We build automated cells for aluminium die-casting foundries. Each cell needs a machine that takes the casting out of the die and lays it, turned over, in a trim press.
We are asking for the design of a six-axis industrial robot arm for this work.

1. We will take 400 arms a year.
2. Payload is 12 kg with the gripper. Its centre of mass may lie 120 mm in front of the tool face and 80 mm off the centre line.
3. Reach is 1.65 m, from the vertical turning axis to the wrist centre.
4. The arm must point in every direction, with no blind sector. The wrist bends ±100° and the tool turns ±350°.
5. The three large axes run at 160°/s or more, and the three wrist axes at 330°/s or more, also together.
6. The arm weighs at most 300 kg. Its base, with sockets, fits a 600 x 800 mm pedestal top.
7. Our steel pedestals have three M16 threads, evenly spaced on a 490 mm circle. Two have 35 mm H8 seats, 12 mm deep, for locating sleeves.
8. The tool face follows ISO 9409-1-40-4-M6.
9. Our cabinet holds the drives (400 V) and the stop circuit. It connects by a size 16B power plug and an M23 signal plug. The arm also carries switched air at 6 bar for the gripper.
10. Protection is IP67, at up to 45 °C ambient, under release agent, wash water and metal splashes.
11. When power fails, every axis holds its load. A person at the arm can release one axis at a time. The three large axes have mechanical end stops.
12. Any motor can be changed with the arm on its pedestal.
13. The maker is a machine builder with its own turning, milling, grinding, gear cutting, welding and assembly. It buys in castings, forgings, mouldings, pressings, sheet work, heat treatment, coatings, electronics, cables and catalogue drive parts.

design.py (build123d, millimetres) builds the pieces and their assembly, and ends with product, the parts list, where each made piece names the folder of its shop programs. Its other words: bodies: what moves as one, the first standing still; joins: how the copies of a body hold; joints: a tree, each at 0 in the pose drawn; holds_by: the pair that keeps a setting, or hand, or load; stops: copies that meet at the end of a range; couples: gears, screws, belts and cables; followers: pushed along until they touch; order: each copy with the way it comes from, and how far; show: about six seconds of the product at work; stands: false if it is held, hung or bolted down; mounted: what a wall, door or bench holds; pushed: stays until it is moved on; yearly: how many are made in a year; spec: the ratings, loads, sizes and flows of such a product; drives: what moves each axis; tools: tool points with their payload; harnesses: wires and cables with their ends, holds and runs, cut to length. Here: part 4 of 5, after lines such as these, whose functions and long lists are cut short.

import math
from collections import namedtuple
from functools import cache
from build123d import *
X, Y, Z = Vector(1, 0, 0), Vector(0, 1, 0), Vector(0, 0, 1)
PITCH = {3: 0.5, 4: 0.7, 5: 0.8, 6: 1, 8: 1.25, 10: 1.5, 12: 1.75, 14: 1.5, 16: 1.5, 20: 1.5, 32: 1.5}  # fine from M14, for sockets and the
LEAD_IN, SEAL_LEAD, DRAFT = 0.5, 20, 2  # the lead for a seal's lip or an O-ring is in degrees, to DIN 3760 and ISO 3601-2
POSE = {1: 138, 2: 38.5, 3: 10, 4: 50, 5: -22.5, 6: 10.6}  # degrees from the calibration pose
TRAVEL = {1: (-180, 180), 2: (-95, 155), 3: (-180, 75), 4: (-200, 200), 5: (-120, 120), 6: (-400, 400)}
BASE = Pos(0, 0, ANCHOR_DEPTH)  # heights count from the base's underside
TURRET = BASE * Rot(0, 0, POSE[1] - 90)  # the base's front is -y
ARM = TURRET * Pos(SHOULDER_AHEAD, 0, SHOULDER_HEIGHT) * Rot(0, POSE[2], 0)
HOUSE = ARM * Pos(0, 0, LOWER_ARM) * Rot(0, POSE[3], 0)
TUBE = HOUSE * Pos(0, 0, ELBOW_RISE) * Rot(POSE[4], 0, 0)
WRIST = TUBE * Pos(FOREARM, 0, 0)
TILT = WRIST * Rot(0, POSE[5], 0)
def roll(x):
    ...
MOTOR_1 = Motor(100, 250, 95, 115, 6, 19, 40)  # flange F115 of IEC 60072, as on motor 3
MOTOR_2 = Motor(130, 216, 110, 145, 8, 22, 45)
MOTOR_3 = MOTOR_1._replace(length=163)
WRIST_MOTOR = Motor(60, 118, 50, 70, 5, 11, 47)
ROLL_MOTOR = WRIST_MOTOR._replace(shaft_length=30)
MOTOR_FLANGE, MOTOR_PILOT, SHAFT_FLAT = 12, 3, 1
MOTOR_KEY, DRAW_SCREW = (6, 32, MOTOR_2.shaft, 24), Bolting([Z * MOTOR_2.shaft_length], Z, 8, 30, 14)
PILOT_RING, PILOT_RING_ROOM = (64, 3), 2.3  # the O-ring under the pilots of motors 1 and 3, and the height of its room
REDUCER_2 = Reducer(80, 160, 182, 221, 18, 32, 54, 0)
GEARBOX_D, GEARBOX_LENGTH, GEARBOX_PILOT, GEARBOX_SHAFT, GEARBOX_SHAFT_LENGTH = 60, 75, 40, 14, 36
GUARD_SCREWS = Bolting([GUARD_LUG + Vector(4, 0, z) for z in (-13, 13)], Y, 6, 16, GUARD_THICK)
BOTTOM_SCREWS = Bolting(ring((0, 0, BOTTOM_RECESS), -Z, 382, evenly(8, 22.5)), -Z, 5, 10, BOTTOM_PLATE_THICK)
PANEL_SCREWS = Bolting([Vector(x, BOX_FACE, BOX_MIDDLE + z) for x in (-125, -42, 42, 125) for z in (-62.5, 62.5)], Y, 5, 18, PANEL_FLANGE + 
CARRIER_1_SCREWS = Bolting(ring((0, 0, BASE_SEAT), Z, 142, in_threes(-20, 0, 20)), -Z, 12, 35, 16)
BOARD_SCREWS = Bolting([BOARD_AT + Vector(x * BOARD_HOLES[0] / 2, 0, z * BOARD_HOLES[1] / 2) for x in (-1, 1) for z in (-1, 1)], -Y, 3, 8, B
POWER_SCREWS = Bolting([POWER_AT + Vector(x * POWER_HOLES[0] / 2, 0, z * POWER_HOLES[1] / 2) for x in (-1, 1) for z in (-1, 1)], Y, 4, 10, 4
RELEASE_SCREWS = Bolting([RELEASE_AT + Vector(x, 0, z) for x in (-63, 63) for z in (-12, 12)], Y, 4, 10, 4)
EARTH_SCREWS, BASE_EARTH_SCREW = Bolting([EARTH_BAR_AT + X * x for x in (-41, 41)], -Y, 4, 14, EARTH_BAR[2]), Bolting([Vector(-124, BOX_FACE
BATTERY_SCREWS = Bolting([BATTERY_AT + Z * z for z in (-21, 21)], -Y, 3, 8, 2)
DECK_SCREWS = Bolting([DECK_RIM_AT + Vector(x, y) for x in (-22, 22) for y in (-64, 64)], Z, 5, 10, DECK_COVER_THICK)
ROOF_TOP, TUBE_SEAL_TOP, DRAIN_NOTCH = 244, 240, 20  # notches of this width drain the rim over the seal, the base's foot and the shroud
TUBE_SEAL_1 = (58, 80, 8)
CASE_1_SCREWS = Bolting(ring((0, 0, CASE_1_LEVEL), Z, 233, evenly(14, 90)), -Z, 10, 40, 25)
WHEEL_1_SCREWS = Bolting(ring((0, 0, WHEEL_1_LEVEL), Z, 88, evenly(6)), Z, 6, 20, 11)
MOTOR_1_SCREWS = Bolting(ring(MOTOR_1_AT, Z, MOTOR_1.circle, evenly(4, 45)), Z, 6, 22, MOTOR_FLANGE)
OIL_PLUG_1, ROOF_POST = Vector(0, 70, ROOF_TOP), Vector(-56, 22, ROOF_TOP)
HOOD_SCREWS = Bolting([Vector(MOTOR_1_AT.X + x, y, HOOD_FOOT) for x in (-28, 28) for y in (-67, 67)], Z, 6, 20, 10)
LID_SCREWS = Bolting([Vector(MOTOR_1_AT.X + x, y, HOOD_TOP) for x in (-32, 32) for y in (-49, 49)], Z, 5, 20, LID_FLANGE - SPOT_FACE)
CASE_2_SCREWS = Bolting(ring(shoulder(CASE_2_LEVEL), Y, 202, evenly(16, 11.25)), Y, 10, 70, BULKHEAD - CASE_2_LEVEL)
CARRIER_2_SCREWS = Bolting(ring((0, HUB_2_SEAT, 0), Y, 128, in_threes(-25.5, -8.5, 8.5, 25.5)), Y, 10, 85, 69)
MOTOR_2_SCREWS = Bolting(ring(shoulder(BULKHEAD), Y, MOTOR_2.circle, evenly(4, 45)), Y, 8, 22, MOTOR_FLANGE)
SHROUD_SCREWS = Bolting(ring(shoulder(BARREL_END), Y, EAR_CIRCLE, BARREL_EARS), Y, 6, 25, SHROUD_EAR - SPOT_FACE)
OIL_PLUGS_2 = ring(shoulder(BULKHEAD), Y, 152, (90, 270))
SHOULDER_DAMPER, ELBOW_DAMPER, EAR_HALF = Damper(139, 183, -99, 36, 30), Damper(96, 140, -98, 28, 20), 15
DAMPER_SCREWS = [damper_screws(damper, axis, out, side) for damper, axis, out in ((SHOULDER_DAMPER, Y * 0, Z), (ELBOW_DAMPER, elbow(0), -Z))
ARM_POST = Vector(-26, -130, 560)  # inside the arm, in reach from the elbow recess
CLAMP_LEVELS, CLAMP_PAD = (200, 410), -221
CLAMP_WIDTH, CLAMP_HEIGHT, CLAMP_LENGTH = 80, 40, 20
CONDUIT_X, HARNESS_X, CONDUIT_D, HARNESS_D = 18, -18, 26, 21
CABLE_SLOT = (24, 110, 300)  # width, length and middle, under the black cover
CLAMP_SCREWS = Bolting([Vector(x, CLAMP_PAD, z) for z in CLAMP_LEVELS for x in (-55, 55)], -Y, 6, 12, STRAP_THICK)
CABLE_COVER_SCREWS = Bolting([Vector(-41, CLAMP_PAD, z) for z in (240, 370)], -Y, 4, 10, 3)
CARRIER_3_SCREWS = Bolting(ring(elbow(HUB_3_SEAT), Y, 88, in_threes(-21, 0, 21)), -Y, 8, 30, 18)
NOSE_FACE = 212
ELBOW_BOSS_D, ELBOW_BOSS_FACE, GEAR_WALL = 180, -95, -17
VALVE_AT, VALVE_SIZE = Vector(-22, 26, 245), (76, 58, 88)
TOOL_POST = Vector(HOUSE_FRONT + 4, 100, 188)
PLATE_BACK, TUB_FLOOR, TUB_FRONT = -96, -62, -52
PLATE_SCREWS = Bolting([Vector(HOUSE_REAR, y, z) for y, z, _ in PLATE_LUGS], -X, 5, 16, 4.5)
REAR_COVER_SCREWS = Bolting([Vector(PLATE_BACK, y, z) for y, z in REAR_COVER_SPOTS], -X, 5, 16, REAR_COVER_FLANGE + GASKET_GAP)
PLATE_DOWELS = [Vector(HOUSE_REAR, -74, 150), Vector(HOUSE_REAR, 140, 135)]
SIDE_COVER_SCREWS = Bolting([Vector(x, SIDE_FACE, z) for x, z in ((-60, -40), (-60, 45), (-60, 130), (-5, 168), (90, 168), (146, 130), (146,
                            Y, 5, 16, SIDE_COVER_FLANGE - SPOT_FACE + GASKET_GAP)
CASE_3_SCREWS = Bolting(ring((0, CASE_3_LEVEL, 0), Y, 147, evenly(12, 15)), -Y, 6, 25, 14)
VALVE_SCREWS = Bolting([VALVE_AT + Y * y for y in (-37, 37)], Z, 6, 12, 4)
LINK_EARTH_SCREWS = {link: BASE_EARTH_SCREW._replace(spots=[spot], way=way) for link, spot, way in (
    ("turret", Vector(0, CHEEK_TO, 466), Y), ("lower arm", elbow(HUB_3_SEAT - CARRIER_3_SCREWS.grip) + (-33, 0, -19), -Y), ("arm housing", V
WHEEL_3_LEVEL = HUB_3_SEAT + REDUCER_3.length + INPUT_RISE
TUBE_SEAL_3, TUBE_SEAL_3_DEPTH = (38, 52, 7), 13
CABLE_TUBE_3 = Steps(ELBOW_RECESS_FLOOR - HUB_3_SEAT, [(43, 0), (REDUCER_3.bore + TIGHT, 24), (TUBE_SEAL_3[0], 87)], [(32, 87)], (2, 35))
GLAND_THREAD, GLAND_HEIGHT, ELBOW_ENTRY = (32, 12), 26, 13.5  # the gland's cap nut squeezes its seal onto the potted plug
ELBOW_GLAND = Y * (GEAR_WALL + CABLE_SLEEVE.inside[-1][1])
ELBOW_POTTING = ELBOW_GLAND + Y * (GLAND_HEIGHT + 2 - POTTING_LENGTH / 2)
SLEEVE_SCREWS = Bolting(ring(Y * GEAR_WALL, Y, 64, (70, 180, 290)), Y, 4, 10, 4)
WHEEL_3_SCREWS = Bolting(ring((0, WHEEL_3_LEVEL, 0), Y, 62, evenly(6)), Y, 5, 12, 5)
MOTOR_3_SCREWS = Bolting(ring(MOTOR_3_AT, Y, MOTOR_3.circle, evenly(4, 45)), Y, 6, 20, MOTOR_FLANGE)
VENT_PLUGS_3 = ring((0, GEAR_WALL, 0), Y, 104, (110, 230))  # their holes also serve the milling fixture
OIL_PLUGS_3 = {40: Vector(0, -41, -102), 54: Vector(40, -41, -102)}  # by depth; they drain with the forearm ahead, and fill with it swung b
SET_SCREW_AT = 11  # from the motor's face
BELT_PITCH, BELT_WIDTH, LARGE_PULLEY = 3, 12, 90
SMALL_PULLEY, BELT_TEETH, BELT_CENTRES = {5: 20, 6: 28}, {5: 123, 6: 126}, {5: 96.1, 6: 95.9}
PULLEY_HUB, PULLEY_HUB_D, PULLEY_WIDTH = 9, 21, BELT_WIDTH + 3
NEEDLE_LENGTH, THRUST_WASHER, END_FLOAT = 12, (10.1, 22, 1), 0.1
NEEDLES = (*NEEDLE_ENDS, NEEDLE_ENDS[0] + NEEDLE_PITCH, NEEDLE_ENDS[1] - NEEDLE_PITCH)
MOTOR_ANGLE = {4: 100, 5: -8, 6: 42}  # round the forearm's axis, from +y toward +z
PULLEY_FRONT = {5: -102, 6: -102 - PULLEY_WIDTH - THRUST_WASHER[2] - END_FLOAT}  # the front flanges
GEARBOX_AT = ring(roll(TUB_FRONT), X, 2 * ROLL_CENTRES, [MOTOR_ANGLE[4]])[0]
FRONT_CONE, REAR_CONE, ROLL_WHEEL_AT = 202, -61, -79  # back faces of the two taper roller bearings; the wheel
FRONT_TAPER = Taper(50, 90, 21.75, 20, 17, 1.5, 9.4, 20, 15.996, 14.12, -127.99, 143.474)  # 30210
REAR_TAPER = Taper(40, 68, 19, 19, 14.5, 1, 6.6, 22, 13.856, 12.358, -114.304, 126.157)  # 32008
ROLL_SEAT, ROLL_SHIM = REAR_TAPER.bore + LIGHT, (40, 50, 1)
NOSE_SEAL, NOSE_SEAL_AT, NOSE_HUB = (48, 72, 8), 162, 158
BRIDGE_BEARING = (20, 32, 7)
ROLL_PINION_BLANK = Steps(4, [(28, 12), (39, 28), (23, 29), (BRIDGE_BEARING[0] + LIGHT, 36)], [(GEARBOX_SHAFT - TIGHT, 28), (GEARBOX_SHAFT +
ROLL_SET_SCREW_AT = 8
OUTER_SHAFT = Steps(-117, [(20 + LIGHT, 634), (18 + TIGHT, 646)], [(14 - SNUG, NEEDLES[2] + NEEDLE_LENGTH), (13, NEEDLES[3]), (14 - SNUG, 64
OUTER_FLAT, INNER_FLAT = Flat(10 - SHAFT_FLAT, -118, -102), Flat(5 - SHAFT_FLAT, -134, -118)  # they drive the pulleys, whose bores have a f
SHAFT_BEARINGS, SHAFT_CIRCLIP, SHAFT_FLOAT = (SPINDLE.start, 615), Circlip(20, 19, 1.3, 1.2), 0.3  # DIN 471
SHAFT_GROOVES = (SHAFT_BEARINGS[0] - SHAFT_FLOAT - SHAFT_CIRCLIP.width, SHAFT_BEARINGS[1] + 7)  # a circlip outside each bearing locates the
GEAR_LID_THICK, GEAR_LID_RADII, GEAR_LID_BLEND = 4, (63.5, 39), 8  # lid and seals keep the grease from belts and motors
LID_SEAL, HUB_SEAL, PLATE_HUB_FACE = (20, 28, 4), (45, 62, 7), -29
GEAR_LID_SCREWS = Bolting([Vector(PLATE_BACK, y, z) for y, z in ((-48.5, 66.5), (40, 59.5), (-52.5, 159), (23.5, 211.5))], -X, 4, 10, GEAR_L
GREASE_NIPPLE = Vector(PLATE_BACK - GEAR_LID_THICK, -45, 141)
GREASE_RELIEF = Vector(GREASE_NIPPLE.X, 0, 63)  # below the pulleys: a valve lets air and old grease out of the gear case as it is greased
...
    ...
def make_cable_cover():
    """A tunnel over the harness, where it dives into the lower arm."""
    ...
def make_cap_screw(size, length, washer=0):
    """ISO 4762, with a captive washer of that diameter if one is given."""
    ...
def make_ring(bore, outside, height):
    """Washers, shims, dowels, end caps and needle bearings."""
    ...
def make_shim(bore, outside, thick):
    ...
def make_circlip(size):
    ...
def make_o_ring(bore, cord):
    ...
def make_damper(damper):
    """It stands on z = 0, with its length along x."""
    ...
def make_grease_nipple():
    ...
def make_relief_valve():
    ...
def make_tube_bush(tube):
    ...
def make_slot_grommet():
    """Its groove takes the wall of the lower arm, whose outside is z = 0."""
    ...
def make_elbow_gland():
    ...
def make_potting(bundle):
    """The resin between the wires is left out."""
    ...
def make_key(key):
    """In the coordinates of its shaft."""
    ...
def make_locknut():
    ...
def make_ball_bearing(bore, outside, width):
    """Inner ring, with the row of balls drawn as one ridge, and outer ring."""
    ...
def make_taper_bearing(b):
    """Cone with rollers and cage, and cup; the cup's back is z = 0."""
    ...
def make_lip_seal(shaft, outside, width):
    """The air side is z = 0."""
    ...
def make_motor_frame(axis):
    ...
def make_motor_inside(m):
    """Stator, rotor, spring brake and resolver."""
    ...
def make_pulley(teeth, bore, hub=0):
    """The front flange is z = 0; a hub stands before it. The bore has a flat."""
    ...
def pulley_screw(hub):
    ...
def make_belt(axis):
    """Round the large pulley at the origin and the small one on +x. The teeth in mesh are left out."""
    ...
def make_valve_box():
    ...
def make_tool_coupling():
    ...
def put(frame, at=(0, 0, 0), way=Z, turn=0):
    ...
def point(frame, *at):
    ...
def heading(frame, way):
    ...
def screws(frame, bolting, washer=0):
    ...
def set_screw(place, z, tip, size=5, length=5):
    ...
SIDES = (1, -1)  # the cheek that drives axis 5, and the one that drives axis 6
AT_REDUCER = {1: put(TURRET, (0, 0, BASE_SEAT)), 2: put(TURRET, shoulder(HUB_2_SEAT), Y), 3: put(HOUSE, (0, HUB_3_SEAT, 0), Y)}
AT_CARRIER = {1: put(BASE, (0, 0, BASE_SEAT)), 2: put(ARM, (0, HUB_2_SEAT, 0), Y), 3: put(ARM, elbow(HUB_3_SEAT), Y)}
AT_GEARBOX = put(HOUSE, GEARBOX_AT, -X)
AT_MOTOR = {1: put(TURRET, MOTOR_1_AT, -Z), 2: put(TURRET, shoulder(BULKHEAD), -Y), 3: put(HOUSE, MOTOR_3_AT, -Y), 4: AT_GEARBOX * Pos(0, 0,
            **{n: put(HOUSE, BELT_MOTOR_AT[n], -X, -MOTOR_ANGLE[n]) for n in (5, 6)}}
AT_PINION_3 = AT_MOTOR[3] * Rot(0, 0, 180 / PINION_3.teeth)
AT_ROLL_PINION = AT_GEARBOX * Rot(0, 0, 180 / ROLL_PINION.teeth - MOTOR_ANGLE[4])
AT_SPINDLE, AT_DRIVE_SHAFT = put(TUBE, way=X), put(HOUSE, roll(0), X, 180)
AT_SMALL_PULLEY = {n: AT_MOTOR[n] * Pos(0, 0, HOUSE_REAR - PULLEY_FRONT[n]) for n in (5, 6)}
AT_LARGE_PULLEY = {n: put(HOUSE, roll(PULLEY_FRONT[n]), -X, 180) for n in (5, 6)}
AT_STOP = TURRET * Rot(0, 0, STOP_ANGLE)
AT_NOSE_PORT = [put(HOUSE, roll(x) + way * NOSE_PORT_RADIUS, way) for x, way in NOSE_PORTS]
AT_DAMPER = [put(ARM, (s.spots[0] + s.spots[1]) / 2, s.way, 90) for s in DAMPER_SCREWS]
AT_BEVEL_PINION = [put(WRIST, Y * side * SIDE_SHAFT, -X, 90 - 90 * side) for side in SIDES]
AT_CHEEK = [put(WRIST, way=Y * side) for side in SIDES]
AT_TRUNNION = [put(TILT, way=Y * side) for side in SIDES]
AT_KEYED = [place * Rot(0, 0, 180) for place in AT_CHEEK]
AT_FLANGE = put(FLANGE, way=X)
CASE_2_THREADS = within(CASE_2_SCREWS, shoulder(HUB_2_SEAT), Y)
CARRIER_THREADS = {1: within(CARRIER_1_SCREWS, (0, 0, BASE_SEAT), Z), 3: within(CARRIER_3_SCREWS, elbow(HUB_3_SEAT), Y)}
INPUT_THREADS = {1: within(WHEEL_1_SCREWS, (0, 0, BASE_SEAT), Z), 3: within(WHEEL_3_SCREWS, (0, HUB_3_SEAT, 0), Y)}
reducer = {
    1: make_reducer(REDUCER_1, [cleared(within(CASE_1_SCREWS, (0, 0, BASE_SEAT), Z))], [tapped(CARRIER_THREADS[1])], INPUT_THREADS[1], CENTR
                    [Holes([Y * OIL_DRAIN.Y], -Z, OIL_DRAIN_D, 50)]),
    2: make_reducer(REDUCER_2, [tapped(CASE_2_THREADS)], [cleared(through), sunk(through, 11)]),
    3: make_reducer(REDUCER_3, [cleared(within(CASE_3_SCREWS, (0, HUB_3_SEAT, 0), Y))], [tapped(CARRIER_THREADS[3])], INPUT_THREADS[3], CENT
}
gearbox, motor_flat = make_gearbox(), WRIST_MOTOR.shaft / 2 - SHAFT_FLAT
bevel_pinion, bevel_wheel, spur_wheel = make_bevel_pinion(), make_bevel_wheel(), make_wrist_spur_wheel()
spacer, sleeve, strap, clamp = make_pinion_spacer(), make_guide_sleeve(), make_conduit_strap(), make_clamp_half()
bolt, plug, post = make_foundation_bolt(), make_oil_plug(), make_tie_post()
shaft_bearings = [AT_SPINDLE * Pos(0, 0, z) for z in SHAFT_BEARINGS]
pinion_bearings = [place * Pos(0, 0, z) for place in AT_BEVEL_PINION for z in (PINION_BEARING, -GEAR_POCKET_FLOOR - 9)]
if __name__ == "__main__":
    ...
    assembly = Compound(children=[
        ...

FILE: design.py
        AT_MOTOR[1] * make_motor_inside(MOTOR_1)[0],  # Motor 1 stator-1
        AT_MOTOR[1] * make_motor_inside(MOTOR_1)[1],  # Motor 1 rotor-1
        AT_MOTOR[1] * make_motor_inside(MOTOR_1)[2],  # Motor 1 brake-1
        AT_MOTOR[1] * make_motor_inside(MOTOR_1)[3],  # Motor 1 resolver-1
        AT_REDUCER[2] * reducer[2]["case"],  # Reducer 2 case-1
        AT_REDUCER[2] * reducer[2]["seal"],  # Reducer 2 lip seal-1
        AT_REDUCER[2] * reducer[2]["input"],  # Reducer 2 input-1
        *[AT_REDUCER[2] * part for part in reducer[2]["bearings"]],  # Reducer 2 main bearing
        AT_CARRIER[2] * reducer[2]["carrier"],  # Reducer 2 carrier-1
        *[AT_CARRIER[2] * part for part in reducer[2]["discs"]],  # Reducer 2 disc
        *[AT_CARRIER[2] * part for part in reducer[2]["cranks"]],  # Reducer 2 crankshaft
        AT_MOTOR[2] * make_motor_frame(2),  # Motor 2 frame-1
        AT_MOTOR[2] * make_motor_inside(MOTOR_2)[0],  # Motor 2 stator-1
        AT_MOTOR[2] * make_motor_inside(MOTOR_2)[1],  # Motor 2 rotor-1
        AT_MOTOR[2] * make_motor_inside(MOTOR_2)[2],  # Motor 2 brake-1
        AT_MOTOR[2] * make_motor_inside(MOTOR_2)[3],  # Motor 2 resolver-1
        AT_MOTOR[2] * make_key(MOTOR_KEY),  # Motor key-1
        *screws(AT_MOTOR[2], DRAW_SCREW),  # Draw screw
        AT_REDUCER[3] * reducer[3]["case"],  # Reducer 3 case-1
        AT_REDUCER[3] * reducer[3]["seal"],  # Reducer 3 lip seal-1
        AT_REDUCER[3] * reducer[3]["input"],  # Reducer 3 input-1
        *[AT_REDUCER[3] * part for part in reducer[3]["bearings"]],  # Reducer 3 main bearing
        AT_CARRIER[3] * reducer[3]["carrier"],  # Reducer 3 carrier-1
        *[AT_CARRIER[3] * part for part in reducer[3]["discs"]],  # Reducer 3 disc
        *[AT_CARRIER[3] * part for part in reducer[3]["cranks"]],  # Reducer 3 crankshaft
        AT_MOTOR[3] * make_motor_frame(3),  # Motor 3 frame-1
        AT_MOTOR[3] * make_motor_inside(MOTOR_3)[0],  # Motor 3 stator-1
        AT_MOTOR[3] * make_motor_inside(MOTOR_3)[1],  # Motor 3 rotor-1
        AT_MOTOR[3] * make_motor_inside(MOTOR_3)[2],  # Motor 3 brake-1
        AT_MOTOR[3] * make_motor_inside(MOTOR_3)[3],  # Motor 3 resolver-1
        AT_MOTOR[4] * make_motor_frame(4),  # Roll motor frame-1
        AT_MOTOR[4] * make_motor_inside(ROLL_MOTOR)[0],  # Roll motor stator-1
        AT_MOTOR[4] * make_motor_inside(ROLL_MOTOR)[1],  # Roll motor rotor-1
        AT_MOTOR[4] * make_motor_inside(ROLL_MOTOR)[2],  # Roll motor brake-1
        AT_MOTOR[4] * make_motor_inside(ROLL_MOTOR)[3],  # Roll motor resolver-1
        *[AT_MOTOR[n] * make_motor_frame(5) for n in (5, 6)],  # Wrist motor frame
        *[AT_MOTOR[n] * make_motor_inside(WRIST_MOTOR)[0] for n in (5, 6)],  # Wrist motor stator
        *[AT_MOTOR[n] * make_motor_inside(WRIST_MOTOR)[1] for n in (5, 6)],  # Wrist motor rotor
        *[AT_MOTOR[n] * make_motor_inside(WRIST_MOTOR)[2] for n in (5, 6)],  # Wrist motor brake
        *[AT_MOTOR[n] * make_motor_inside(WRIST_MOTOR)[3] for n in (5, 6)],  # Wrist motor resolver
        *screws(TURRET, CASE_1_SCREWS),  # Axis 1 case screw
        *screws(TURRET, WHEEL_1_SCREWS),  # Axis 1 wheel screw
        *screws(TURRET, MOTOR_1_SCREWS),  # Motor 1 screw
        *[AT_MOTOR[n] * Pos(0, 0, MOTOR_PILOT + PILOT_RING_ROOM / 2) * make_o_ring(*PILOT_RING) for n in (1, 3)],  # Motor O-ring
        *screws(TURRET, HOOD_SCREWS),  # Hood screw
        *screws(TURRET, LID_SCREWS),  # Lid screw
        *screws(TURRET, BRACKET_SCREWS),  # Bracket screw, thread lock
        *screws(TURRET, CASE_2_SCREWS),  # Axis 2 case screw
        *screws(TURRET, MOTOR_2_SCREWS),  # Motor 2 screw
        *screws(TURRET, SHROUD_SCREWS),  # Shroud screw
        put(TURRET, OIL_PLUG_1) * plug,  # Oil plug-1
        *[put(TURRET, p, Y) * plug for p in OIL_PLUGS_2],  # Oil plug
        *[put(HOUSE, p, Y) * plug for p in VENT_PLUGS_3],  # Oil plug
        *[put(HOUSE, p, -Z) * plug for p in OIL_PLUGS_3.values()],  # Oil plug
        put(WRIST, WRIST_PLUG, -Y) * plug,  # Oil plug-8
        put(WRIST, WRIST_DRAIN, -Z) * plug,  # Oil plug-9
        *[place * make_damper(SHOULDER_DAMPER) for place in AT_DAMPER[:2]],  # Shoulder damper
        *[place * make_damper(ELBOW_DAMPER) for place in AT_DAMPER[2:]],  # Elbow damper
        *[screw for bolting in DAMPER_SCREWS for screw in screws(ARM, bolting)],  # Damper screw
        put(BASE, BASE_POST, -Z) * post,  # Tie post-1
        put(TURRET, CHEEK_POST, Y) * post,  # Tie post-2
        put(TURRET, DECK_POST) * post,  # Tie post-3
        put(HOUSE, HOUSE_POST, Y) * post,  # Tie post-4
        put(HOUSE, TOOL_POST, X) * post,  # Tie post-5
        put(ARM, ARM_POST, -Y) * post,  # Tie post-6
        put(TURRET, ROOF_POST) * post,  # Tie post-7
        *[screw for frame, bolting in zip((TURRET, ARM, HOUSE), LINK_EARTH_SCREWS.values()) for screw in screws(frame, bolting)],  # Link earth screw
        put(ARM, (HARNESS_X, CLAMP_PAD, CABLE_SLOT[2]), Y) * make_slot_grommet(),  # Slot grommet-1
        ARM * make_lower_arm(),  # Lower arm-1
        ARM * make_cable_cover(),  # Cable cover-1
        *[put(ARM, (0, CLAMP_PAD - CLAMP_HEIGHT / 2, z), way) * clamp for way in (Y, -Y) for z in CLAMP_LEVELS],  # Clamp half
        *[put(ARM, (0, CLAMP_PAD, z), -Y) * strap for z in CLAMP_LEVELS],  # Conduit strap
        *screws(ARM, CARRIER_2_SCREWS),  # Axis 2 carrier screw
        *screws(ARM, CARRIER_3_SCREWS),  # Axis 3 carrier screw
        *screws(ARM, CLAMP_SCREWS),  # Strap screw
        *screws(ARM, CABLE_COVER_SCREWS),  # Cable cover screw
        HOUSE * make_arm_housing(),  # Arm housing-1
        HOUSE * make_motor_plate(),  # Motor plate-1
        HOUSE * make_gear_lid(),  # Gear lid-1

        put(HOUSE, roll(PLATE_BACK - GEAR_LID_THICK), X) * make_lip_seal(*LID_SEAL),  # Lid seal-1
        put(HOUSE, roll(PLATE_HUB_FACE), -X) * make_lip_seal(*HUB_SEAL),  # Hub seal-1
        put(HOUSE, GREASE_NIPPLE, -X) * make_grease_nipple(),  # Grease nipple-1
        *screws(HOUSE, GEAR_LID_SCREWS),  # Gear lid screw
        HOUSE * make_rear_cover(),  # Rear cover-1
        HOUSE * make_rear_gasket(),  # Rear gasket-1
        HOUSE * make_side_cover(),  # Side cover-1
        HOUSE * make_side_gasket(),  # Side gasket-1
        put(HOUSE, VALVE_AT) * make_valve_box(),  # Valve box-1
        *[put(HOUSE, p - X * 8, X) * make_ring(0, 5, 16) for p in PLATE_DOWELS],  # Plate dowel
        AT_CARRIER[3] * make_axis_3_cable_tube(),  # Axis 3 cable tube-1
        put(AT_CARRIER[3], Z * CABLE_TUBE_3.start, -Z) * make_tube_bush(CABLE_TUBE_3),  # Elbow bush-1
        put(HOUSE, Y * WHEEL_3_LEVEL, Y) * make_axis_3_centre_wheel(),  # Axis 3 centre wheel-1
        AT_PINION_3 * make_axis_3_pinion(),  # Axis 3 pinion-1
        set_screw(AT_PINION_3, SET_SCREW_AT, MOTOR_3.shaft / 2 - SHAFT_FLAT),  # Pinion set screw-2
        put(TURRET, Z * TUBE_SEAL_TOP, -Z) * make_lip_seal(*TUBE_SEAL_1),  # Axis 1 tube seal-1
        put(HOUSE, Y * (GEAR_WALL - TUBE_SEAL_3_DEPTH + TUBE_SEAL_3[2]), -Y) * make_lip_seal(*TUBE_SEAL_3),  # Axis 3 tube seal-1
        put(HOUSE, Y * GEAR_WALL, Y) * make_cable_sleeve(),  # Cable sleeve-1
        *screws(HOUSE, SLEEVE_SCREWS),  # Sleeve screw
        put(HOUSE, ELBOW_GLAND, Y, 30) * make_elbow_gland(),  # Elbow gland-1
        put(HOUSE, ELBOW_POTTING) * make_potting(ELBOW_ENTRY),  # Elbow potting-1
        *screws(HOUSE, CASE_3_SCREWS),  # Axis 3 case screw
        *screws(HOUSE, WHEEL_3_SCREWS),  # Axis 3 wheel screw
        *screws(HOUSE, MOTOR_3_SCREWS),  # Motor 3 screw
        *screws(HOUSE, PLATE_SCREWS),  # Motor plate screw
        *screws(HOUSE, REAR_COVER_SCREWS),  # Rear cover screw
        *screws(HOUSE, SIDE_COVER_SCREWS),  # Side cover screw
        *screws(HOUSE, VALVE_SCREWS),  # Valve box screw
        *screws(HOUSE, GEARBOX_SCREWS),  # Gearbox screw
        *screws(HOUSE, MOTOR_4_SCREWS),  # Motor 4 screw
        *screws(HOUSE, BELT_MOTOR_SCREWS),  # Belt motor screw
        AT_GEARBOX * gearbox[0],  # Axis 4 gearbox case-1
        AT_ROLL_PINION * gearbox[1],  # Axis 4 gearbox output-1
        AT_GEARBOX * gearbox[2],  # Axis 4 gearbox input-1
        AT_ROLL_PINION * make_roll_pinion(),  # Roll pinion-1
        set_screw(AT_ROLL_PINION, ROLL_SET_SCREW_AT, GEARBOX_SHAFT / 2 - SHAFT_FLAT),  # Pinion set screw-3
        AT_GEARBOX * Pos(0, 0, ROLL_PINION_BLANK.outside[2][1]) * make_ball_bearing(*BRIDGE_BEARING)[0],  # Bridge bearing inner ring-1
        AT_GEARBOX * Pos(0, 0, ROLL_PINION_BLANK.outside[2][1]) * make_ball_bearing(*BRIDGE_BEARING)[1],  # Bridge bearing outer ring-1
        put(HOUSE, BRIDGE_AT, X) * make_pinion_bridge(),  # Pinion bridge-1
        *screws(HOUSE, BRIDGE_SCREWS),  # Bridge screw
        AT_SPINDLE * make_spindle(),  # Spindle-1
        AT_SPINDLE * Pos(0, 0, ROLL_WHEEL_AT) * make_roll_wheel(),  # Roll wheel-1
        AT_SPINDLE * make_key(ROLL_KEY),  # Roll key-1
        AT_SPINDLE * Pos(0, 0, REAR_CONE + REAR_TAPER.cone) * make_shim(*ROLL_SHIM),  # Roll shim-1
        put(TUBE, X * ROLL_WHEEL_AT, -X) * make_locknut(),  # Locknut-1
        put(TUBE, X * (FRONT_CONE - FRONT_TAPER.width), X) * make_taper_bearing(FRONT_TAPER)[0],  # Front roll bearing cone-1
        put(TUBE, X * (FRONT_CONE - FRONT_TAPER.width), X) * make_taper_bearing(FRONT_TAPER)[1],  # Front roll bearing cup-1
        put(TUBE, X * (REAR_CONE + REAR_TAPER.width), -X) * make_taper_bearing(REAR_TAPER)[0],  # Rear roll bearing cone-1
        put(TUBE, X * (REAR_CONE + REAR_TAPER.width), -X) * make_taper_bearing(REAR_TAPER)[1],  # Rear roll bearing cup-1
        put(HOUSE, roll(NOSE_FACE), -X) * make_lip_seal(60, 90, 8),  # Roll seal-1
        put(HOUSE, roll(NOSE_SEAL_AT), X) * make_lip_seal(*NOSE_SEAL),  # Nose seal-1
        AT_NOSE_PORT[0] * make_grease_nipple(),  # Grease nipple-2
        AT_NOSE_PORT[1] * make_relief_valve(),  # Relief valve-1
        put(HOUSE, GREASE_RELIEF, -X) * make_relief_valve(),  # Relief valve-2
        TUBE * make_forearm(),  # Forearm-1
        put(TUBE, NECK_PAD, NECK_WAY) * make_tool_coupling(),  # Tool coupling-1
        *screws(TUBE, SPINDLE_SCREWS),  # Spindle screw
        AT_DRIVE_SHAFT * make_outer_drive_shaft(),  # Outer drive shaft-1
        AT_DRIVE_SHAFT * make_inner_drive_shaft(),  # Inner drive shaft-1
        *[AT_DRIVE_SHAFT * Pos(0, 0, z) * make_circlip(SHAFT_CIRCLIP) for z in SHAFT_GROOVES],  # Shaft circlip
        *[place * make_ball_bearing(20, 32, 7)[0] for place in shaft_bearings],  # Shaft bearing inner ring
        *[place * make_ball_bearing(20, 32, 7)[1] for place in shaft_bearings],  # Shaft bearing outer ring
        *[AT_SPINDLE * Pos(0, 0, z) * make_ring(10.04, 14, NEEDLE_LENGTH) for z in NEEDLES],  # Needle bearing
        *[put(TUBE, X * x, -X) * make_ring(*THRUST_WASHER) for x in (OUTER_SHAFT.start - END_FLOAT, TURN_PINION_AT)],  # Thrust washer
        AT_SPINDLE * Pos(0, 0, WRIST_JOINT - 7.5) * make_lip_seal(20, 32, 7),  # Shaft seal-1
        AT_SPINDLE * Pos(0, 0, OUTER_SHAFT.outside[-1][1] + LEAD_IN) * make_lip_seal(*INNER_SEAL),  # Inner shaft seal-1
        AT_SMALL_PULLEY[5] * make_pulley(SMALL_PULLEY[5], WRIST_MOTOR.shaft, PULLEY_HUB_D),  # Motor 5 pulley-1
        AT_SMALL_PULLEY[6] * make_pulley(SMALL_PULLEY[6], WRIST_MOTOR.shaft, PULLEY_HUB_D),  # Motor 6 pulley-1
        AT_LARGE_PULLEY[5] * make_pulley(LARGE_PULLEY, 20),  # Outer shaft pulley-1
        AT_LARGE_PULLEY[6] * make_pulley(LARGE_PULLEY, 10),  # Inner shaft pulley-1
        *[set_screw(place, pulley_screw(PULLEY_HUB_D), motor_flat, 4) for place in AT_SMALL_PULLEY.values()],  # Pulley set screw
        *[set_screw(AT_LARGE_PULLEY[n], pulley_screw(0), flat.level, 4) for n, flat in ((5, OUTER_FLAT), (6, INNER_FLAT))],  # Pulley set screw
        put(HOUSE, roll(PULLEY_FRONT[5] - PULLEY_WIDTH / 2), X, MOTOR_ANGLE[5]) * make_belt(5),  # Axis 5 belt-1
        put(HOUSE, roll(PULLEY_FRONT[6] - PULLEY_WIDTH / 2), X, MOTOR_ANGLE[6]) * make_belt(6),  # Axis 6 belt-1
        put(TUBE, X * BEND_PINION_AT, X, 180 / SPUR_PINION.teeth) * make_bend_spur_pinion(),  # Bend spur pinion-1
        put(TUBE, X * TURN_PINION_AT, X, 180 / SPUR_PINION.teeth) * make_turn_spur_pinion(),  # Turn spur pinion-1
        WRIST * make_wrist_housing(),  # Wrist housing-1
        *screws(TUBE, WRIST_SCREWS),  # Wrist screw
        *[put(TUBE, p - X * 8, X) * make_ring(0, 6, 16) for p in WRIST_DOWELS],  # Wrist dowel
        *[place * bevel_pinion for place in AT_BEVEL_PINION],  # Bevel pinion
        *[place * Pos(0, 0, BEVEL_SHAFT.start) * make_shim(*PINION_SHIM) for place in AT_BEVEL_PINION],  # Pinion shim
        *[place * make_ball_bearing(15, 32, 9)[0] for place in pinion_bearings],  # Pinion bearing inner ring
        *[place * make_ball_bearing(15, 32, 9)[1] for place in pinion_bearings],  # Pinion bearing outer ring
        *[place * Pos(0, 0, 69) * spacer for place in AT_BEVEL_PINION],  # Pinion spacer
        *screws(WRIST, RETAINER_SCREWS, 12),  # Retainer screw
        put(WRIST, (GEAR_POCKET_FLOOR - SPUR_HUB, SIDE_SHAFT, 0), X) * spur_wheel,  # Wrist spur wheel-1
        AT_BEVEL_PINION[1] * Pos(0, 0, -GEAR_POCKET_FLOOR) * spur_wheel,  # Wrist spur wheel-2
        *[place * make_key(SPUR_KEY) for place in AT_BEVEL_PINION],  # Spur key
        *[place * Pos(0, 0, SPUR_HUB - GEAR_POCKET_FLOOR) * make_cap_screw(5, 10, 15) for place in AT_BEVEL_PINION],  # Gear end screw
        *[place * Pos(0, 0, SIDE_SHAFT) * bevel_wheel for place in AT_KEYED],  # Bevel wheel
        *[place * make_key(BEVEL_KEY) for place in AT_KEYED],  # Bevel key
        *[place * Pos(0, 0, SIDE_SHAFT + BEVEL_HUB_FROM - WHEEL_SHIM[2]) * make_shim(*WHEEL_SHIM) for place in AT_CHEEK],  # Shim
        *[place * Pos(0, 0, DRUM_FLOOR) * make_shim(*TILT_SHIM) for place in AT_CHEEK],  # Tilt shim
        AT_CHEEK[0] * Pos(0, 0, SIDE_SHAFT + BEVEL_HUB_TO) * make_cap_screw(6, 12, 24),  # Wheel end screw-1
        AT_CHEEK[0] * make_bend_cover(),  # Bend cover-1
        AT_CHEEK[1] * make_turn_cover(),  # Turn cover-1
        *[place * Pos(0, 0, COVER_GROOVE.start + COVER_GROOVE.width / 2) * make_o_ring(COVER_GROOVE.d, COVER_RING[1]) for place in AT_CHEEK],  # Cover O-ring
        *[screw for side in SIDES for screw in screws(WRIST, DRUM_SCREWS[side])],  # Wrist cover screw
        *[place * Pos(0, 0, DRUM_FLOOR - 7) * make_ball_bearing(50, 65, 7)[0] for place in AT_CHEEK],  # Tilt bearing inner ring
        *[place * Pos(0, 0, DRUM_FLOOR - 7) * make_ball_bearing(50, 65, 7)[1] for place in AT_CHEEK],  # Tilt bearing outer ring
        *[place * Pos(0, 0, DRUM_FLOOR - 2 * 7) * make_lip_seal(50, 62, 7) for place in AT_CHEEK],  # Tilt seal
        TILT * make_tilt_housing(),  # Tilt housing-1
        AT_TRUNNION[0] * make_bend_trunnion(),  # Bend trunnion-1
        AT_TRUNNION[1] * make_turn_trunnion(),  # Turn trunnion-1
        *[screw for side in SIDES for screw in screws(TILT, TRUNNION_SCREWS[side])],  # Trunnion screw
        put(TILT, X * TILT_BACK, X) * make_ring(0, END_CAP_D, 7),  # Tilt end cap-1
        AT_KEYED[1] * make_cross_shaft(),  # Cross shaft-1
        AT_KEYED[1] * make_cross_spacer(),  # Cross spacer-1
        AT_KEYED[1] * make_wheel_spacer(),  # Wheel spacer-1
        AT_KEYED[1] * Pos(0, 0, INNER_BEARINGS) * make_ball_bearing(20, 32, 7)[0],  # Cross bearing inner ring-1
        AT_KEYED[1] * Pos(0, 0, INNER_BEARINGS) * make_ball_bearing(20, 32, 7)[1],  # Cross bearing outer ring-1
        AT_KEYED[1] * Pos(0, 0, 86) * make_ball_bearing(15, 32, 9)[0],  # Cover bearing inner ring-1
        AT_KEYED[1] * Pos(0, 0, 86) * make_ball_bearing(15, 32, 9)[1],  # Cover bearing outer ring-1
        *[place * Pos(0, 0, GEAR_BACK) * make_shim(*GEAR_SHIM) for place in (AT_KEYED[1], AT_FLANGE)],  # Gear shim
        AT_FLANGE * make_flange_gear(),  # Flange gear-1
        AT_FLANGE * make_key(FLANGE_KEY),  # Flange key-1
        put(AT_FLANGE, Z * FLANGE_GEAR_FRONT, -Z) * make_cap_screw(6, 12, 24),  # Wheel end screw-2
        *[AT_FLANGE * Pos(0, 0, z) * make_ball_bearing(20, 42, 12)[0] for z in (INNER_BEARINGS, 50)],  # Flange bearing inner ring
        *[AT_FLANGE * Pos(0, 0, z) * make_ball_bearing(20, 42, 12)[1] for z in (INNER_BEARINGS, 50)],  # Flange bearing outer ring
        put(TILT, X * TILT_NOSE, -X) * make_lip_seal(25, 42, 7),  # Flange seal-1
        AT_FLANGE * make_flange_spacer(),  # Flange spacer-1
        AT_FLANGE * make_tool_flange(),  # Tool flange-1
    ])


# ---- Product
ORANGE = "#e2661a paint"
GEAR_STEEL, ALLOY, A356 = "case-hardening steel 16MnCr5", "alloy steel 42CrMo4", "aluminium A356"
MADE = [
    ("cast iron", ORANGE, ["Base", "Turret"]),
    ("ductile iron", ORANGE, ["Lower arm", "Tilt housing"]),
    (A356, ORANGE, ["Connector cover", "Motor hood", "Hood lid", "Motor shroud", "Arm housing", "Motor plate", "Rear cover", "Side cover", "Forearm", "Wrist housing"]),
    ("aluminium 6061-T6", ORANGE, ["Bend cover", "Turn cover"]),
    ("mild steel S235", ORANGE, ["Bottom plate", "Cable guard", "Conduit bracket", "Stop pin"]),
    ("stainless steel 304", "stainless steel", ["Conduit strap", "Guide sleeve"]),
    (GEAR_STEEL, "ground steel", ["Axis 1 centre wheel", "Idler gear", "Axis 1 pinion", "Axis 3 centre wheel", "Axis 3 pinion", "Roll wheel", "Roll pinion",
                                  "Bend spur pinion", "Turn spur pinion", "Wrist spur wheel", "Bevel pinion", "Bevel wheel", "Flange gear"]),
    (ALLOY, "bright steel", ["Idler pin", "Spindle", "Outer drive shaft", "Bend trunnion", "Turn trunnion"]),
    (GEAR_STEEL, "ground steel", ["Cross shaft"]),
    (ALLOY, "nickel", ["Tool flange"]),
    ("hardened shaft steel", "ground steel", ["Inner drive shaft"]),
    ("steel C45", "bright steel", ["Axis 1 cable tube", "Axis 3 cable tube", "Pinion spacer", "Wheel spacer"]),
    ("rubber NBR", "black rubber", ["Connector gasket", "Rear gasket", "Side gasket"]),
    ("PVC", "black plastic", ["Cable cover"]),
    ("FR4", "green", ["Measurement board"]),
    ("aluminium 6061-T6", "aluminium", ["Gear lid", "Cable sleeve"]),
    ("steel C45", "bright steel", ["Cross spacer", "Flange spacer"]),
    ("aluminium 6061-T6", "aluminium", ["Pinion bridge"]),
    ("mild steel S235", ORANGE, ["Deck cover"]),
]
# Cap screws, class 12.9: name, then frame, screws and body. Screws and set screws go in with medium thread lock, but for the earth screws.
SCREWS = {
    "Bottom plate screw": (BASE, BOTTOM_SCREWS, "base"), "Connector cover screw": (BASE, PANEL_SCREWS, "base"), "Guard screw": (BASE, GUARD_SCREWS, "base"),
    "Board screw": (BASE, BOARD_SCREWS, "base"), "Battery screw": (BASE, BATTERY_SCREWS, "base"), "Socket screw": (BASE, POWER_SCREWS, "base"),
    "Release unit screw": (BASE, RELEASE_SCREWS, "base"),
    "Earth screw": (BASE, EARTH_SCREWS, "base"), "Base earth screw": (BASE, BASE_EARTH_SCREW, "base"), "Axis 1 carrier screw": (BASE, CARRIER_1_SCREWS, "base"),
    "Axis 1 case screw": (TURRET, CASE_1_SCREWS, "turret"), "Axis 1 wheel screw": (TURRET, WHEEL_1_SCREWS, "input 1"), "Motor 1 screw": (TURRET, MOTOR_1_SCREWS, "turret"),
    "Hood screw": (TURRET, HOOD_SCREWS, "turret"), "Lid screw": (TURRET, LID_SCREWS, "turret"), "Deck cover screw": (TURRET, DECK_SCREWS, "turret"),
    "Bracket screw, thread lock": (TURRET, BRACKET_SCREWS, "turret"), "Axis 2 case screw": (TURRET, CASE_2_SCREWS, "turret"), "Motor 2 screw": (TURRET, MOTOR_2_SCREWS, "turret"),
    "Shroud screw": (TURRET, SHROUD_SCREWS, "turret"), "Draw screw": (AT_MOTOR[2], DRAW_SCREW, "rotor 2"),
    "Axis 2 carrier screw": (ARM, CARRIER_2_SCREWS, "lower arm"), "Axis 3 carrier screw": (ARM, CARRIER_3_SCREWS, "lower arm"),
    "Strap screw": (ARM, CLAMP_SCREWS, "lower arm"), "Cable cover screw": (ARM, CABLE_COVER_SCREWS, "lower arm"),
    "Axis 3 case screw": (HOUSE, CASE_3_SCREWS, "arm housing"), "Axis 3 wheel screw": (HOUSE, WHEEL_3_SCREWS, "input 3"), "Motor 3 screw": (HOUSE, MOTOR_3_SCREWS, "arm housing"),
    "Motor plate screw": (HOUSE, PLATE_SCREWS, "arm housing"), "Rear cover screw": (HOUSE, REAR_COVER_SCREWS, "arm housing"),
    "Side cover screw": (HOUSE, SIDE_COVER_SCREWS, "arm housing"), "Valve box screw": (HOUSE, VALVE_SCREWS, "arm housing"),
    "Gearbox screw": (HOUSE, GEARBOX_SCREWS, "arm housing"), "Motor 4 screw": (HOUSE, MOTOR_4_SCREWS, "arm housing"), "Belt motor screw": (HOUSE, BELT_MOTOR_SCREWS, "arm housing"),
    "Gear lid screw": (HOUSE, GEAR_LID_SCREWS, "arm housing"), "Sleeve screw": (HOUSE, SLEEVE_SCREWS, "arm housing"), "Bridge screw": (HOUSE, BRIDGE_SCREWS, "arm housing"),
    "Spindle screw": (TUBE, SPINDLE_SCREWS, "forearm"), "Wrist screw": (TUBE, WRIST_SCREWS, "forearm"),
}
MOTOR_NAMES = {  # name as sold, grams
    "Motor 1": ("AC servo motor 400 V 2 kW, 6.4 N m, 19 N m peak, 4500 rpm, 100 flange, with shaft seal, resolver and 24 V spring brake 8 N m", 8000),
    "Motor 2": ("AC servo motor 400 V 2 kW, 9.5 N m, 30 N m peak, 4000 rpm, 130 flange, with shaft seal, resolver and 24 V spring brake 20 N m", 10000),
    "Motor 3": ("AC servo motor 400 V 1 kW, 3.2 N m, 9.5 N m peak, 4500 rpm, 100 flange, with shaft seal, resolver and 24 V spring brake 8 N m", 4800),
    "Roll motor": ("AC servo motor 400 V 400 W, 1.27 N m, 3.8 N m peak, 6000 rpm, 60 flange, with resolver and 24 V spring brake 1.3 N m", 1700),
    "Wrist motor": ("AC servo motor 400 V 400 W, 1.27 N m, 3.8 N m peak, 6000 rpm, 60 flange, with long shaft, resolver and 24 V spring brake 1.3 N m", 1700),
}
# The moments are those allowed in running. The main bearings bear twice as much for a moment, as when axis 2 gives its peak in an emergency stop.
REDUCER_NAMES = {  # name as sold, grams of its parts
    1: ("cycloidal reducer, hollow, size 100C, 36.75 to 1, 980 N m, with main bearings for 2450 N m", (4400, 6900, 750, 800, 90, 500, 30)),
    2: ("cycloidal reducer, size 125N, 121 to 1, 1225 N m, with main bearings for 3430 N m", (3200, 7500, 400, 950, 85, 280, 20)),
    3: ("cycloidal reducer, hollow, size 30C, 31.57 to 1, 300 N m, with main bearings for 980 N m", (1350, 2200, 480, 230, 30, 110, 12)),
}
# The clearance classes leave play after the press fits, which take 17 um from the cross bearing, 11 from the flange's, 24 from the tilt bearings and 9 from the bridge's.
BEARINGS = [
    ("deep groove ball bearing 15 x 32 x 9, 5.9 kN", 30, ["Pinion", "Cover"]), ("deep groove ball bearing 15 x 32 x 9, 5.9 kN, clearance C4", 30, ["Idler"]),
    ("sealed deep groove ball bearing 20 x 32 x 7, 4 kN, clearance C4", 18, ["Shaft"]),
    ("deep groove ball bearing 20 x 32 x 7, 4 kN, clearance C4", 18, ["Cross"]), ("deep groove ball bearing 20 x 42 x 12, 10 kN, clearance C3", 68, ["Flange"]),
    ("thin section ball bearing 50 x 65 x 7, radial, 6.4 kN, clearance C4", 52, ["Tilt"]), ("sealed deep groove ball bearing 20 x 32 x 7, 4 kN, clearance C3", 18, ["Bridge"]),
]


def copies(name, *numbers):
    return [f"{name}-{k}" for k in numbers]


def every(name, count=0, first=1):
    return copies(name, *range(first, first + (count or len(SCREWS[name][1].spots))))


def bought(name, grams, finish="bright steel", material="steel", threads=None, **more):
    return {"bought": name, "grams": round(grams, 1), "finish": finish, "material": material, **({"threads": threads} if threads else {}), **more}


def thread(male, d, start, end, pitch=0):
    return {"male": male, "d": d, "pitch": pitch or PITCH[d], "from": list(start), "to": list(end)}


def stud(d, length):
    return [thread(True, d, Z * 0, Z * -length)]


def nuts(bolting, depth=0):
    return [thread(False, bolting.size, p, p - bolting.way * (depth or tapped(bolting).thread)) for p in bolting.spots]


def seal(size, grams):
    return bought(f"rotary shaft seal {size}, FKM", grams, "black rubber", "rubber FKM")


def pulley(teeth, bore, grams, hub=0):
    z = pulley_screw(hub)
    return bought(f"timing pulley 3MGT, 3 mm pitch, {teeth} teeth, {BELT_WIDTH} mm belt, bore {bore} with flat", grams, "aluminium", "aluminium 6061",
                  [thread(False, 4, Vector(bore / 2 - SHAFT_FLAT, 0, z), Vector(bore / 2 + 5, 0, z))])


def unit_pieces():
    pieces = {}
    for motor, (name, grams) in MOTOR_NAMES.items():
        for part, share, finish, material in (("frame", 0.2, "black paint", "aluminium"), ("stator", 0.42, "copper", "steel"), ("rotor", 0.2, "bright steel", "steel"),
                                              ("brake", 0.15, "blackened steel", "steel"), ("resolver", 0.03, "grey steel", "steel")):
            pieces[f"{motor} {part}"] = bought(name, grams * share, finish, material)
    pieces["Wrist motor frame"]["threads"] = nuts(within(MOTOR_4_SCREWS, GEARBOX_AT + X * GEARBOX_LENGTH, -X), MOTOR_FLANGE)
    pieces["Roll motor frame"]["threads"] = pieces["Wrist motor frame"]["threads"]
    pieces["Motor 2 rotor"]["threads"] = nuts(DRAW_SCREW)
    for n, (name, grams) in REDUCER_NAMES.items():
        for part, weight in zip(("case", "carrier", "input", "disc", "crankshaft", "main bearing"), grams):
            pieces[f"Reducer {n} {part}"] = bought(name, weight, "grey steel" if part == "case" else "bright steel")
        pieces[f"Reducer {n} lip seal"] = bought(name, grams[-1], "black rubber", "rubber FKM")
    pieces["Reducer 2 case"]["threads"] = nuts(CASE_2_THREADS, REDUCER_2.flange_to - REDUCER_2.flange_from)
    for n in (1, 3):
        pieces[f"Reducer {n} carrier"]["threads"], pieces[f"Reducer {n} input"]["threads"] = nuts(CARRIER_THREADS[n]), nuts(INPUT_THREADS[n])
    for part, grams in (("case", 650), ("output", 330), ("input", 100)):
        pieces[f"Axis 4 gearbox {part}"] = bought("planetary gearbox, size 60, 20 to 1, 44 N m", grams, threads=nuts(within(GEARBOX_SCREWS, GEARBOX_AT, -X)) * (part == "case"))
    return pieces


def motor_parts(axis):
    """Frame, stator, brake and resolver, then the rotor."""
    name, k = (f"Motor {axis}", 1) if axis < 4 else ("Roll motor", 1) if axis == 4 else ("Wrist motor", axis - 4)
    return [f"{name} {part}-{k}" for part in ("frame", "stator", "brake", "resolver", "rotor")]


def reducer_case(n):
    return [f"Reducer {n} case-1", f"Reducer {n} lip seal-1", *every(f"Reducer {n} main bearing", 2)]


def reducer_carrier(n):
    return [f"Reducer {n} carrier-1", *every(f"Reducer {n} disc", 2), *every(f"Reducer {n} crankshaft", 3)]


def reducer_parts(n):
    return reducer_case(n) + reducer_carrier(n) + [f"Reducer {n} input-1"]


def inner(name, *numbers):
    return copies(f"{name} bearing inner ring", *numbers)


def outer(name, *numbers):
    return copies(f"{name} bearing outer ring", *numbers)


def bearing(name, *numbers):
    return inner(name, *numbers) + outer(name, *numbers)


def pressed(seat, *pieces):
    return [[piece, seat, "press"] for piece in pieces]


def step(pieces, frame=None, way=None, travel=60):
    return {"put": [pieces] if isinstance(pieces, str) else pieces, **({"from": heading(frame, way), "travel": travel} if way else {})}


def led(piece, frame, *moves):
    """A piece that goes in round a corner; the moves count from its place outward."""
    return {"put": [piece], "path": [list(Vector(heading(frame, move)) * move.length) for move in moves]}


def fasten(name, travel=0):
    frame, bolting, _ = SCREWS[name]
    return step(every(name), frame, bolting.way, travel or bolting.length + 20)


def group(name, *steps):
    return {"group": name, "steps": list(steps)}


def hinge(name, on, frame, at, way, moves=None):
    return {"name": name, "type": "hinge", "on": on, "moves": moves or name, "at": point(frame, at), "axis": heading(frame, way)}

def main_axis(n, on, moves, frame, at, way):
    return {**hinge(f"axis {n}", on, frame, at, way, moves), "range": [end - POSE[n] for end in TRAVEL[n]]}


def couple(follows, drive, ratio, follower, driver, **more):
    return {"follows": follows, "drive": drive, "ratio": ratio, "between": [follower, driver], **more}


def side_shaft_steps(k):
    """One bevel pinion goes into its cheek with its bearings and spacer."""
    return [
        group(f"side shaft {k}", step(f"Bevel pinion-{k}"), step(f"Pinion shim-{k}", WRIST, -X, 120), step(bearing("Pinion", 2 * k - 1), WRIST, -X, 120), step(f"Pinion spacer-{k}", WRIST, -X, 120),
              step(bearing("Pinion", 2 * k), WRIST, -X), step(f"Spur key-{k}", WRIST, Y * SIDES[k - 1], 20)),
        step(f"@side shaft {k}", WRIST, -X, 150),
    ]


BODIES = {
    "base": ["Base-1", *reducer_carrier(1)],
    "turret": ["Turret-1", "Motor hood-1", "Hood lid-1", "Motor shroud-1", "Conduit bracket-1", "Stop screw-1", "Idler pin-1", "Circlip-1", "Axis 1 tube seal-1", "Motor O-ring-1",
               *every("Deck cover", 2), *every("Deck grommet", 3), "Link earth screw-1",
               *inner("Idler", 1, 2), *reducer_case(1), *reducer_case(2), *motor_parts(1)[:-1], *motor_parts(2)[:-1], *every("Oil plug", 3), *copies("Tie post", 2, 3, 7)],
    "stop pin": ["Stop pin-1"],
    "lower arm": ["Lower arm-1", "Cable cover-1", "Axis 3 cable tube-1", "Elbow bush-1", "Slot grommet-1", "Tie post-6", "Link earth screw-2",
                  *every("Shoulder damper", 2), *every("Elbow damper", 2), *every("Damper screw", 8),
                  *every("Clamp half", 4), *every("Conduit strap", 2), *reducer_carrier(2), *reducer_carrier(3)],
    "arm housing": ["Arm housing-1", "Motor plate-1", "Rear cover-1", "Rear gasket-1", "Side cover-1", "Side gasket-1", "Valve box-1", "Axis 3 tube seal-1", "Roll seal-1",
                    "Cable sleeve-1", "Elbow gland-1", "Elbow potting-1", "Link earth screw-3", "Motor O-ring-2", "Gear lid-1", "Lid seal-1", "Hub seal-1", *every("Grease nipple", 2),
                    *every("Relief valve", 2), "Nose seal-1", "Pinion bridge-1", *outer("Bridge", 1),
                    "Axis 4 gearbox case-1", "Front roll bearing cup-1", "Rear roll bearing cup-1", *copies("Tie post", 4, 5), *every("Plate dowel", 2), "Axis 5 belt-1", "Axis 6 belt-1",
                    *every("Oil plug", 4, 4), *reducer_case(3), *[part for axis in (3, 4, 5, 6) for part in motor_parts(axis)[:-1]]],
    "forearm": ["Forearm-1", "Spindle-1", "Roll wheel-1", "Roll key-1", "Roll shim-1", "Locknut-1", "Front roll bearing cone-1", "Rear roll bearing cone-1", "Shaft seal-1", "Wrist housing-1",
                "Bend cover-1", "Turn cover-1", *copies("Oil plug", 8, 9), "Tool coupling-1", *every("Wrist dowel", 2), *every("Retainer screw", 4), *every("Cover O-ring", 2),
                *every("Wrist cover screw", 12), *every("Tilt seal", 2), *outer("Shaft", 1, 2), *outer("Pinion", 1, 2, 3, 4), *outer("Tilt", 1, 2), *outer("Cover", 1)],
    "tilt housing": ["Tilt housing-1", "Bend trunnion-1", "Turn trunnion-1", "Bevel wheel-1", "Bevel key-1", "Shim-1", "Wheel end screw-1", "Tilt end cap-1", "Flange seal-1",
                     *every("Trunnion screw", 12), *every("Tilt shim", 2), *inner("Tilt", 1, 2), *outer("Cross", 1), *outer("Flange", 1, 2)],
    "flange": ["Tool flange-1", "Flange gear-1", "Flange key-1", "Flange spacer-1", "Gear shim-2", "Wheel end screw-2", *inner("Flange", 1, 2)],
    "input 1": ["Reducer 1 input-1", "Axis 1 centre wheel-1"],
    "idler": ["Idler gear-1", *outer("Idler", 1, 2)],
    "rotor 1": ["Motor 1 rotor-1", "Axis 1 pinion-1", "Pinion set screw-1"],
    "rotor 2": ["Motor 2 rotor-1", "Motor key-1", "Reducer 2 input-1"],
    "input 3": ["Reducer 3 input-1", "Axis 3 centre wheel-1"],
    "rotor 3": ["Motor 3 rotor-1", "Axis 3 pinion-1", "Pinion set screw-2"],
    "roll pinion": ["Axis 4 gearbox output-1", "Roll pinion-1", "Pinion set screw-3", *inner("Bridge", 1)],
    "rotor 4": ["Roll motor rotor-1", "Axis 4 gearbox input-1"],
    "rotor 5": ["Wrist motor rotor-1", "Motor 5 pulley-1", "Pulley set screw-1"],
    "rotor 6": ["Wrist motor rotor-2", "Motor 6 pulley-1", "Pulley set screw-2"],
    "outer shaft": ["Outer drive shaft-1", "Outer shaft pulley-1", "Pulley set screw-3", "Bend spur pinion-1", "Inner shaft seal-1", *every("Needle bearing", 4), *every("Shaft circlip", 2), *inner("Shaft", 1, 2)],
    "inner shaft": ["Inner drive shaft-1", "Inner shaft pulley-1", "Pulley set screw-4", "Turn spur pinion-1", *every("Thrust washer", 2)],
    **{f"side shaft {k + 4}": [f"{name}-{k}" for name in ("Bevel pinion", "Wrist spur wheel", "Spur key", "Pinion shim", "Pinion spacer", "Gear end screw")] + inner("Pinion", 2 * k - 1, 2 * k) for k in (1, 2)},
    "cross shaft": ["Cross shaft-1", "Bevel wheel-2", "Bevel key-2", "Shim-2", "Wheel spacer-1", "Cross spacer-1", "Gear shim-1", *inner("Cross", 1), *inner("Cover", 1)],
}

# Flange sealant closes the metal joints of reducers, motors 1 to 3, cable sleeve, motor plate, gear lid, spindle, wrist and trunnions.
# Axes 1 to 3 and the wrist take a measured fill of oil, and each has a drain; the gear case of axis 4 is greased through its nipple.
ORDER = [
    # The turret's gear unit is built first, and the base is screwed to it.
    step("Turret-1"), step("Axis 1 tube seal-1", TURRET, -Z, 100),
    group("idler", step("Idler gear-1"), step(bearing("Idler", 1), TURRET, -Z, 20), step(bearing("Idler", 2), TURRET, Z, 20)),
    led("@idler", TURRET, X * 40, -Z * 90), step("Idler pin-1", TURRET, Z, 130), led("Circlip-1", TURRET, -Z * 3.5, X * 40, -Z * 90),
    group("reducer 1", step(reducer_parts(1)), step("Axis 1 cable tube-1", TURRET, -Z, 140), step("Axis 1 centre wheel-1", TURRET, Z), fasten("Axis 1 wheel screw")),
    step("@reducer 1", TURRET, -Z, 120), fasten("Axis 1 case screw"), led("Tube bush-1", TURRET, Z * 20, Vector(-20, 25, 0), Z * 300),
    step("Stop pin-1", AT_STOP, X), step("Stop screw-1", AT_STOP, X, 90),
    step("Base-1", BASE, -Z, 100), fasten("Axis 1 carrier screw"), step(["Tie post-1", "Drain elbow-1"], BASE, -Z), step("Oil outlet-1", BASE, -X), step(every("Guide sleeve", 2), BASE, -Z),
    step(["Oil plug-1", *copies("Tie post", 3, 7)], TURRET, Z, 80), step(["Tie post-2", "Link earth screw-1"], TURRET, Y, 20), step("Motor O-ring-1", TURRET, Z),
    group("motor 1", step(motor_parts(1)), step("Axis 1 pinion-1", AT_MOTOR[1], Z), step("Pinion set screw-1", AT_MOTOR[1], X, 20)),
    step("@motor 1", TURRET, Z, 400), fasten("Motor 1 screw"), step("Motor hood-1", TURRET, Z, 300), fasten("Hood screw"),
    step("Conduit bracket-1", TURRET, Z, 15), fasten("Bracket screw, thread lock"),
    # Lower arm
    group("lower arm", step("Lower arm-1"), led("Tie post-6", ARM, -Y * 12, Z * 130, -Y * 90), step(["Slot grommet-1", "Link earth screw-2"], ARM, -Y, 100),
          step(reducer_case(2) + reducer_carrier(2), ARM, Y), fasten("Axis 2 carrier screw"),
          *[s for k, side in enumerate(SIDES, 1) for s in (step([f"Shoulder damper-{k}", f"Elbow damper-{k}"], ARM, X * side),
                                                           step(every("Damper screw", 2, 2 * k - 1) + every("Damper screw", 2, 2 * k + 3), ARM, X * side))]),
    group("motor 2", step(motor_parts(2)), step("Motor key-1", AT_MOTOR[2], X, 20), step("Reducer 2 input-1", AT_MOTOR[2], Z), fasten("Draw screw")),
    step("@lower arm", TURRET, -Y, 150), fasten("Axis 2 case screw"), step(copies("Oil plug", 2, 3), TURRET, Y), step("@motor 2", TURRET, Y, 140), fasten("Motor 2 screw"),
    step("Motor shroud-1", TURRET, Y, 200), fasten("Shroud screw"),
    # Arm housing
    group("reducer 3", step(reducer_parts(3)), step("Axis 3 cable tube-1", HOUSE, -Y, 120), step("Axis 3 centre wheel-1", HOUSE, Y), fasten("Axis 3 wheel screw")),
    group("motor 3", step(motor_parts(3)), step("Axis 3 pinion-1", AT_PINION_3, Z), step("Pinion set screw-2", AT_PINION_3, X, 20)),
    group("arm housing", step("Arm housing-1"), step("@reducer 3", HOUSE, -Y, 110), fasten("Axis 3 case screw"), step("Axis 3 tube seal-1", HOUSE, Y, 200),
          step([*copies("Oil plug", 4, 5), "Tie post-4", "Link earth screw-3", "Cable sleeve-1", "Motor O-ring-2"], HOUSE, Y, 200), fasten("Sleeve screw", 200), step(copies("Oil plug", 6, 7), HOUSE, -Z),
          step("Elbow gland-1", HOUSE, Y), step("@motor 3", HOUSE, Y, 220), fasten("Motor 3 screw", 200),
          step("Grease nipple-2", AT_NOSE_PORT[0], Z), step("Relief valve-1", AT_NOSE_PORT[1], Z), step("Nose seal-1", HOUSE, X),
          step("Front roll bearing cup-1", HOUSE, X), step(every("Plate dowel", 2), HOUSE, -X)),
    step("@arm housing", HOUSE, Y), fasten("Axis 3 carrier screw"), step("Elbow bush-1", ARM, -Y, 100),
    # Forearm and the three wrist motors
    # The forearm stands on its wrist flange in the press: the roll seal is slipped onto its track, and a sleeve presses the front cone to the spindle's shoulder.
    group("forearm", step("Forearm-1"), step("Spindle-1", TUBE, -X), fasten("Spindle screw"), step("Roll seal-1", TUBE, -X, 320), step("Front roll bearing cone-1", TUBE, -X, 320),
          step(bearing("Shaft", 1), TUBE, -X), step(every("Wrist dowel", 2), TUBE, X)),
    # As the forearm goes in, a split 2 mm plate behind it pushes the roll seal flush with the nose; its halves are then drawn out sideways.
    step("@forearm", TUBE, X, 330),
    group("gear motor 4", step([f"Axis 4 gearbox {part}-1" for part in ("case", "output", "input")]), step(motor_parts(4), HOUSE, X), fasten("Motor 4 screw"),
          step("Roll pinion-1", HOUSE, -X), step("Pinion set screw-3", AT_ROLL_PINION, X, 20), step(bearing("Bridge", 1), HOUSE, -X)),
    *[group(f"motor {n}", step(motor_parts(n)), step(f"Motor {n} pulley-1", HOUSE, -X), step(f"Pulley set screw-{n - 4}", AT_MOTOR[n], X, 20)) for n in (5, 6)],
    group("motor plate", step("Motor plate-1"), step("Rear roll bearing cup-1", HOUSE, -X, 80), step("Hub seal-1", HOUSE, X), step("@gear motor 4", HOUSE, X), fasten("Gearbox screw")),
    step("@motor plate", HOUSE, -X, 280), fasten("Motor plate screw"), step("Roll shim-1", TUBE, -X), step("Rear roll bearing cone-1", TUBE, -X), led("Roll key-1", TUBE, Y * 7, -X * 60),
    step("Roll wheel-1", TUBE, -X), step("Locknut-1", TUBE, -X),
    group("outer shaft", step("Outer drive shaft-1"), step("Needle bearing-3", TUBE, -X, 70), step("Needle bearing-1", TUBE, -X), step("Needle bearing-4", TUBE, X, 70), step("Needle bearing-2", TUBE, X),
          step(bearing("Shaft", 2), TUBE, X), step("Shaft circlip-2", TUBE, X)),
    step("@outer shaft", TUBE, X, 800), step("Shaft circlip-1", TUBE, -X), step("Shaft seal-1", TUBE, X), step("Bend spur pinion-1", TUBE, X),
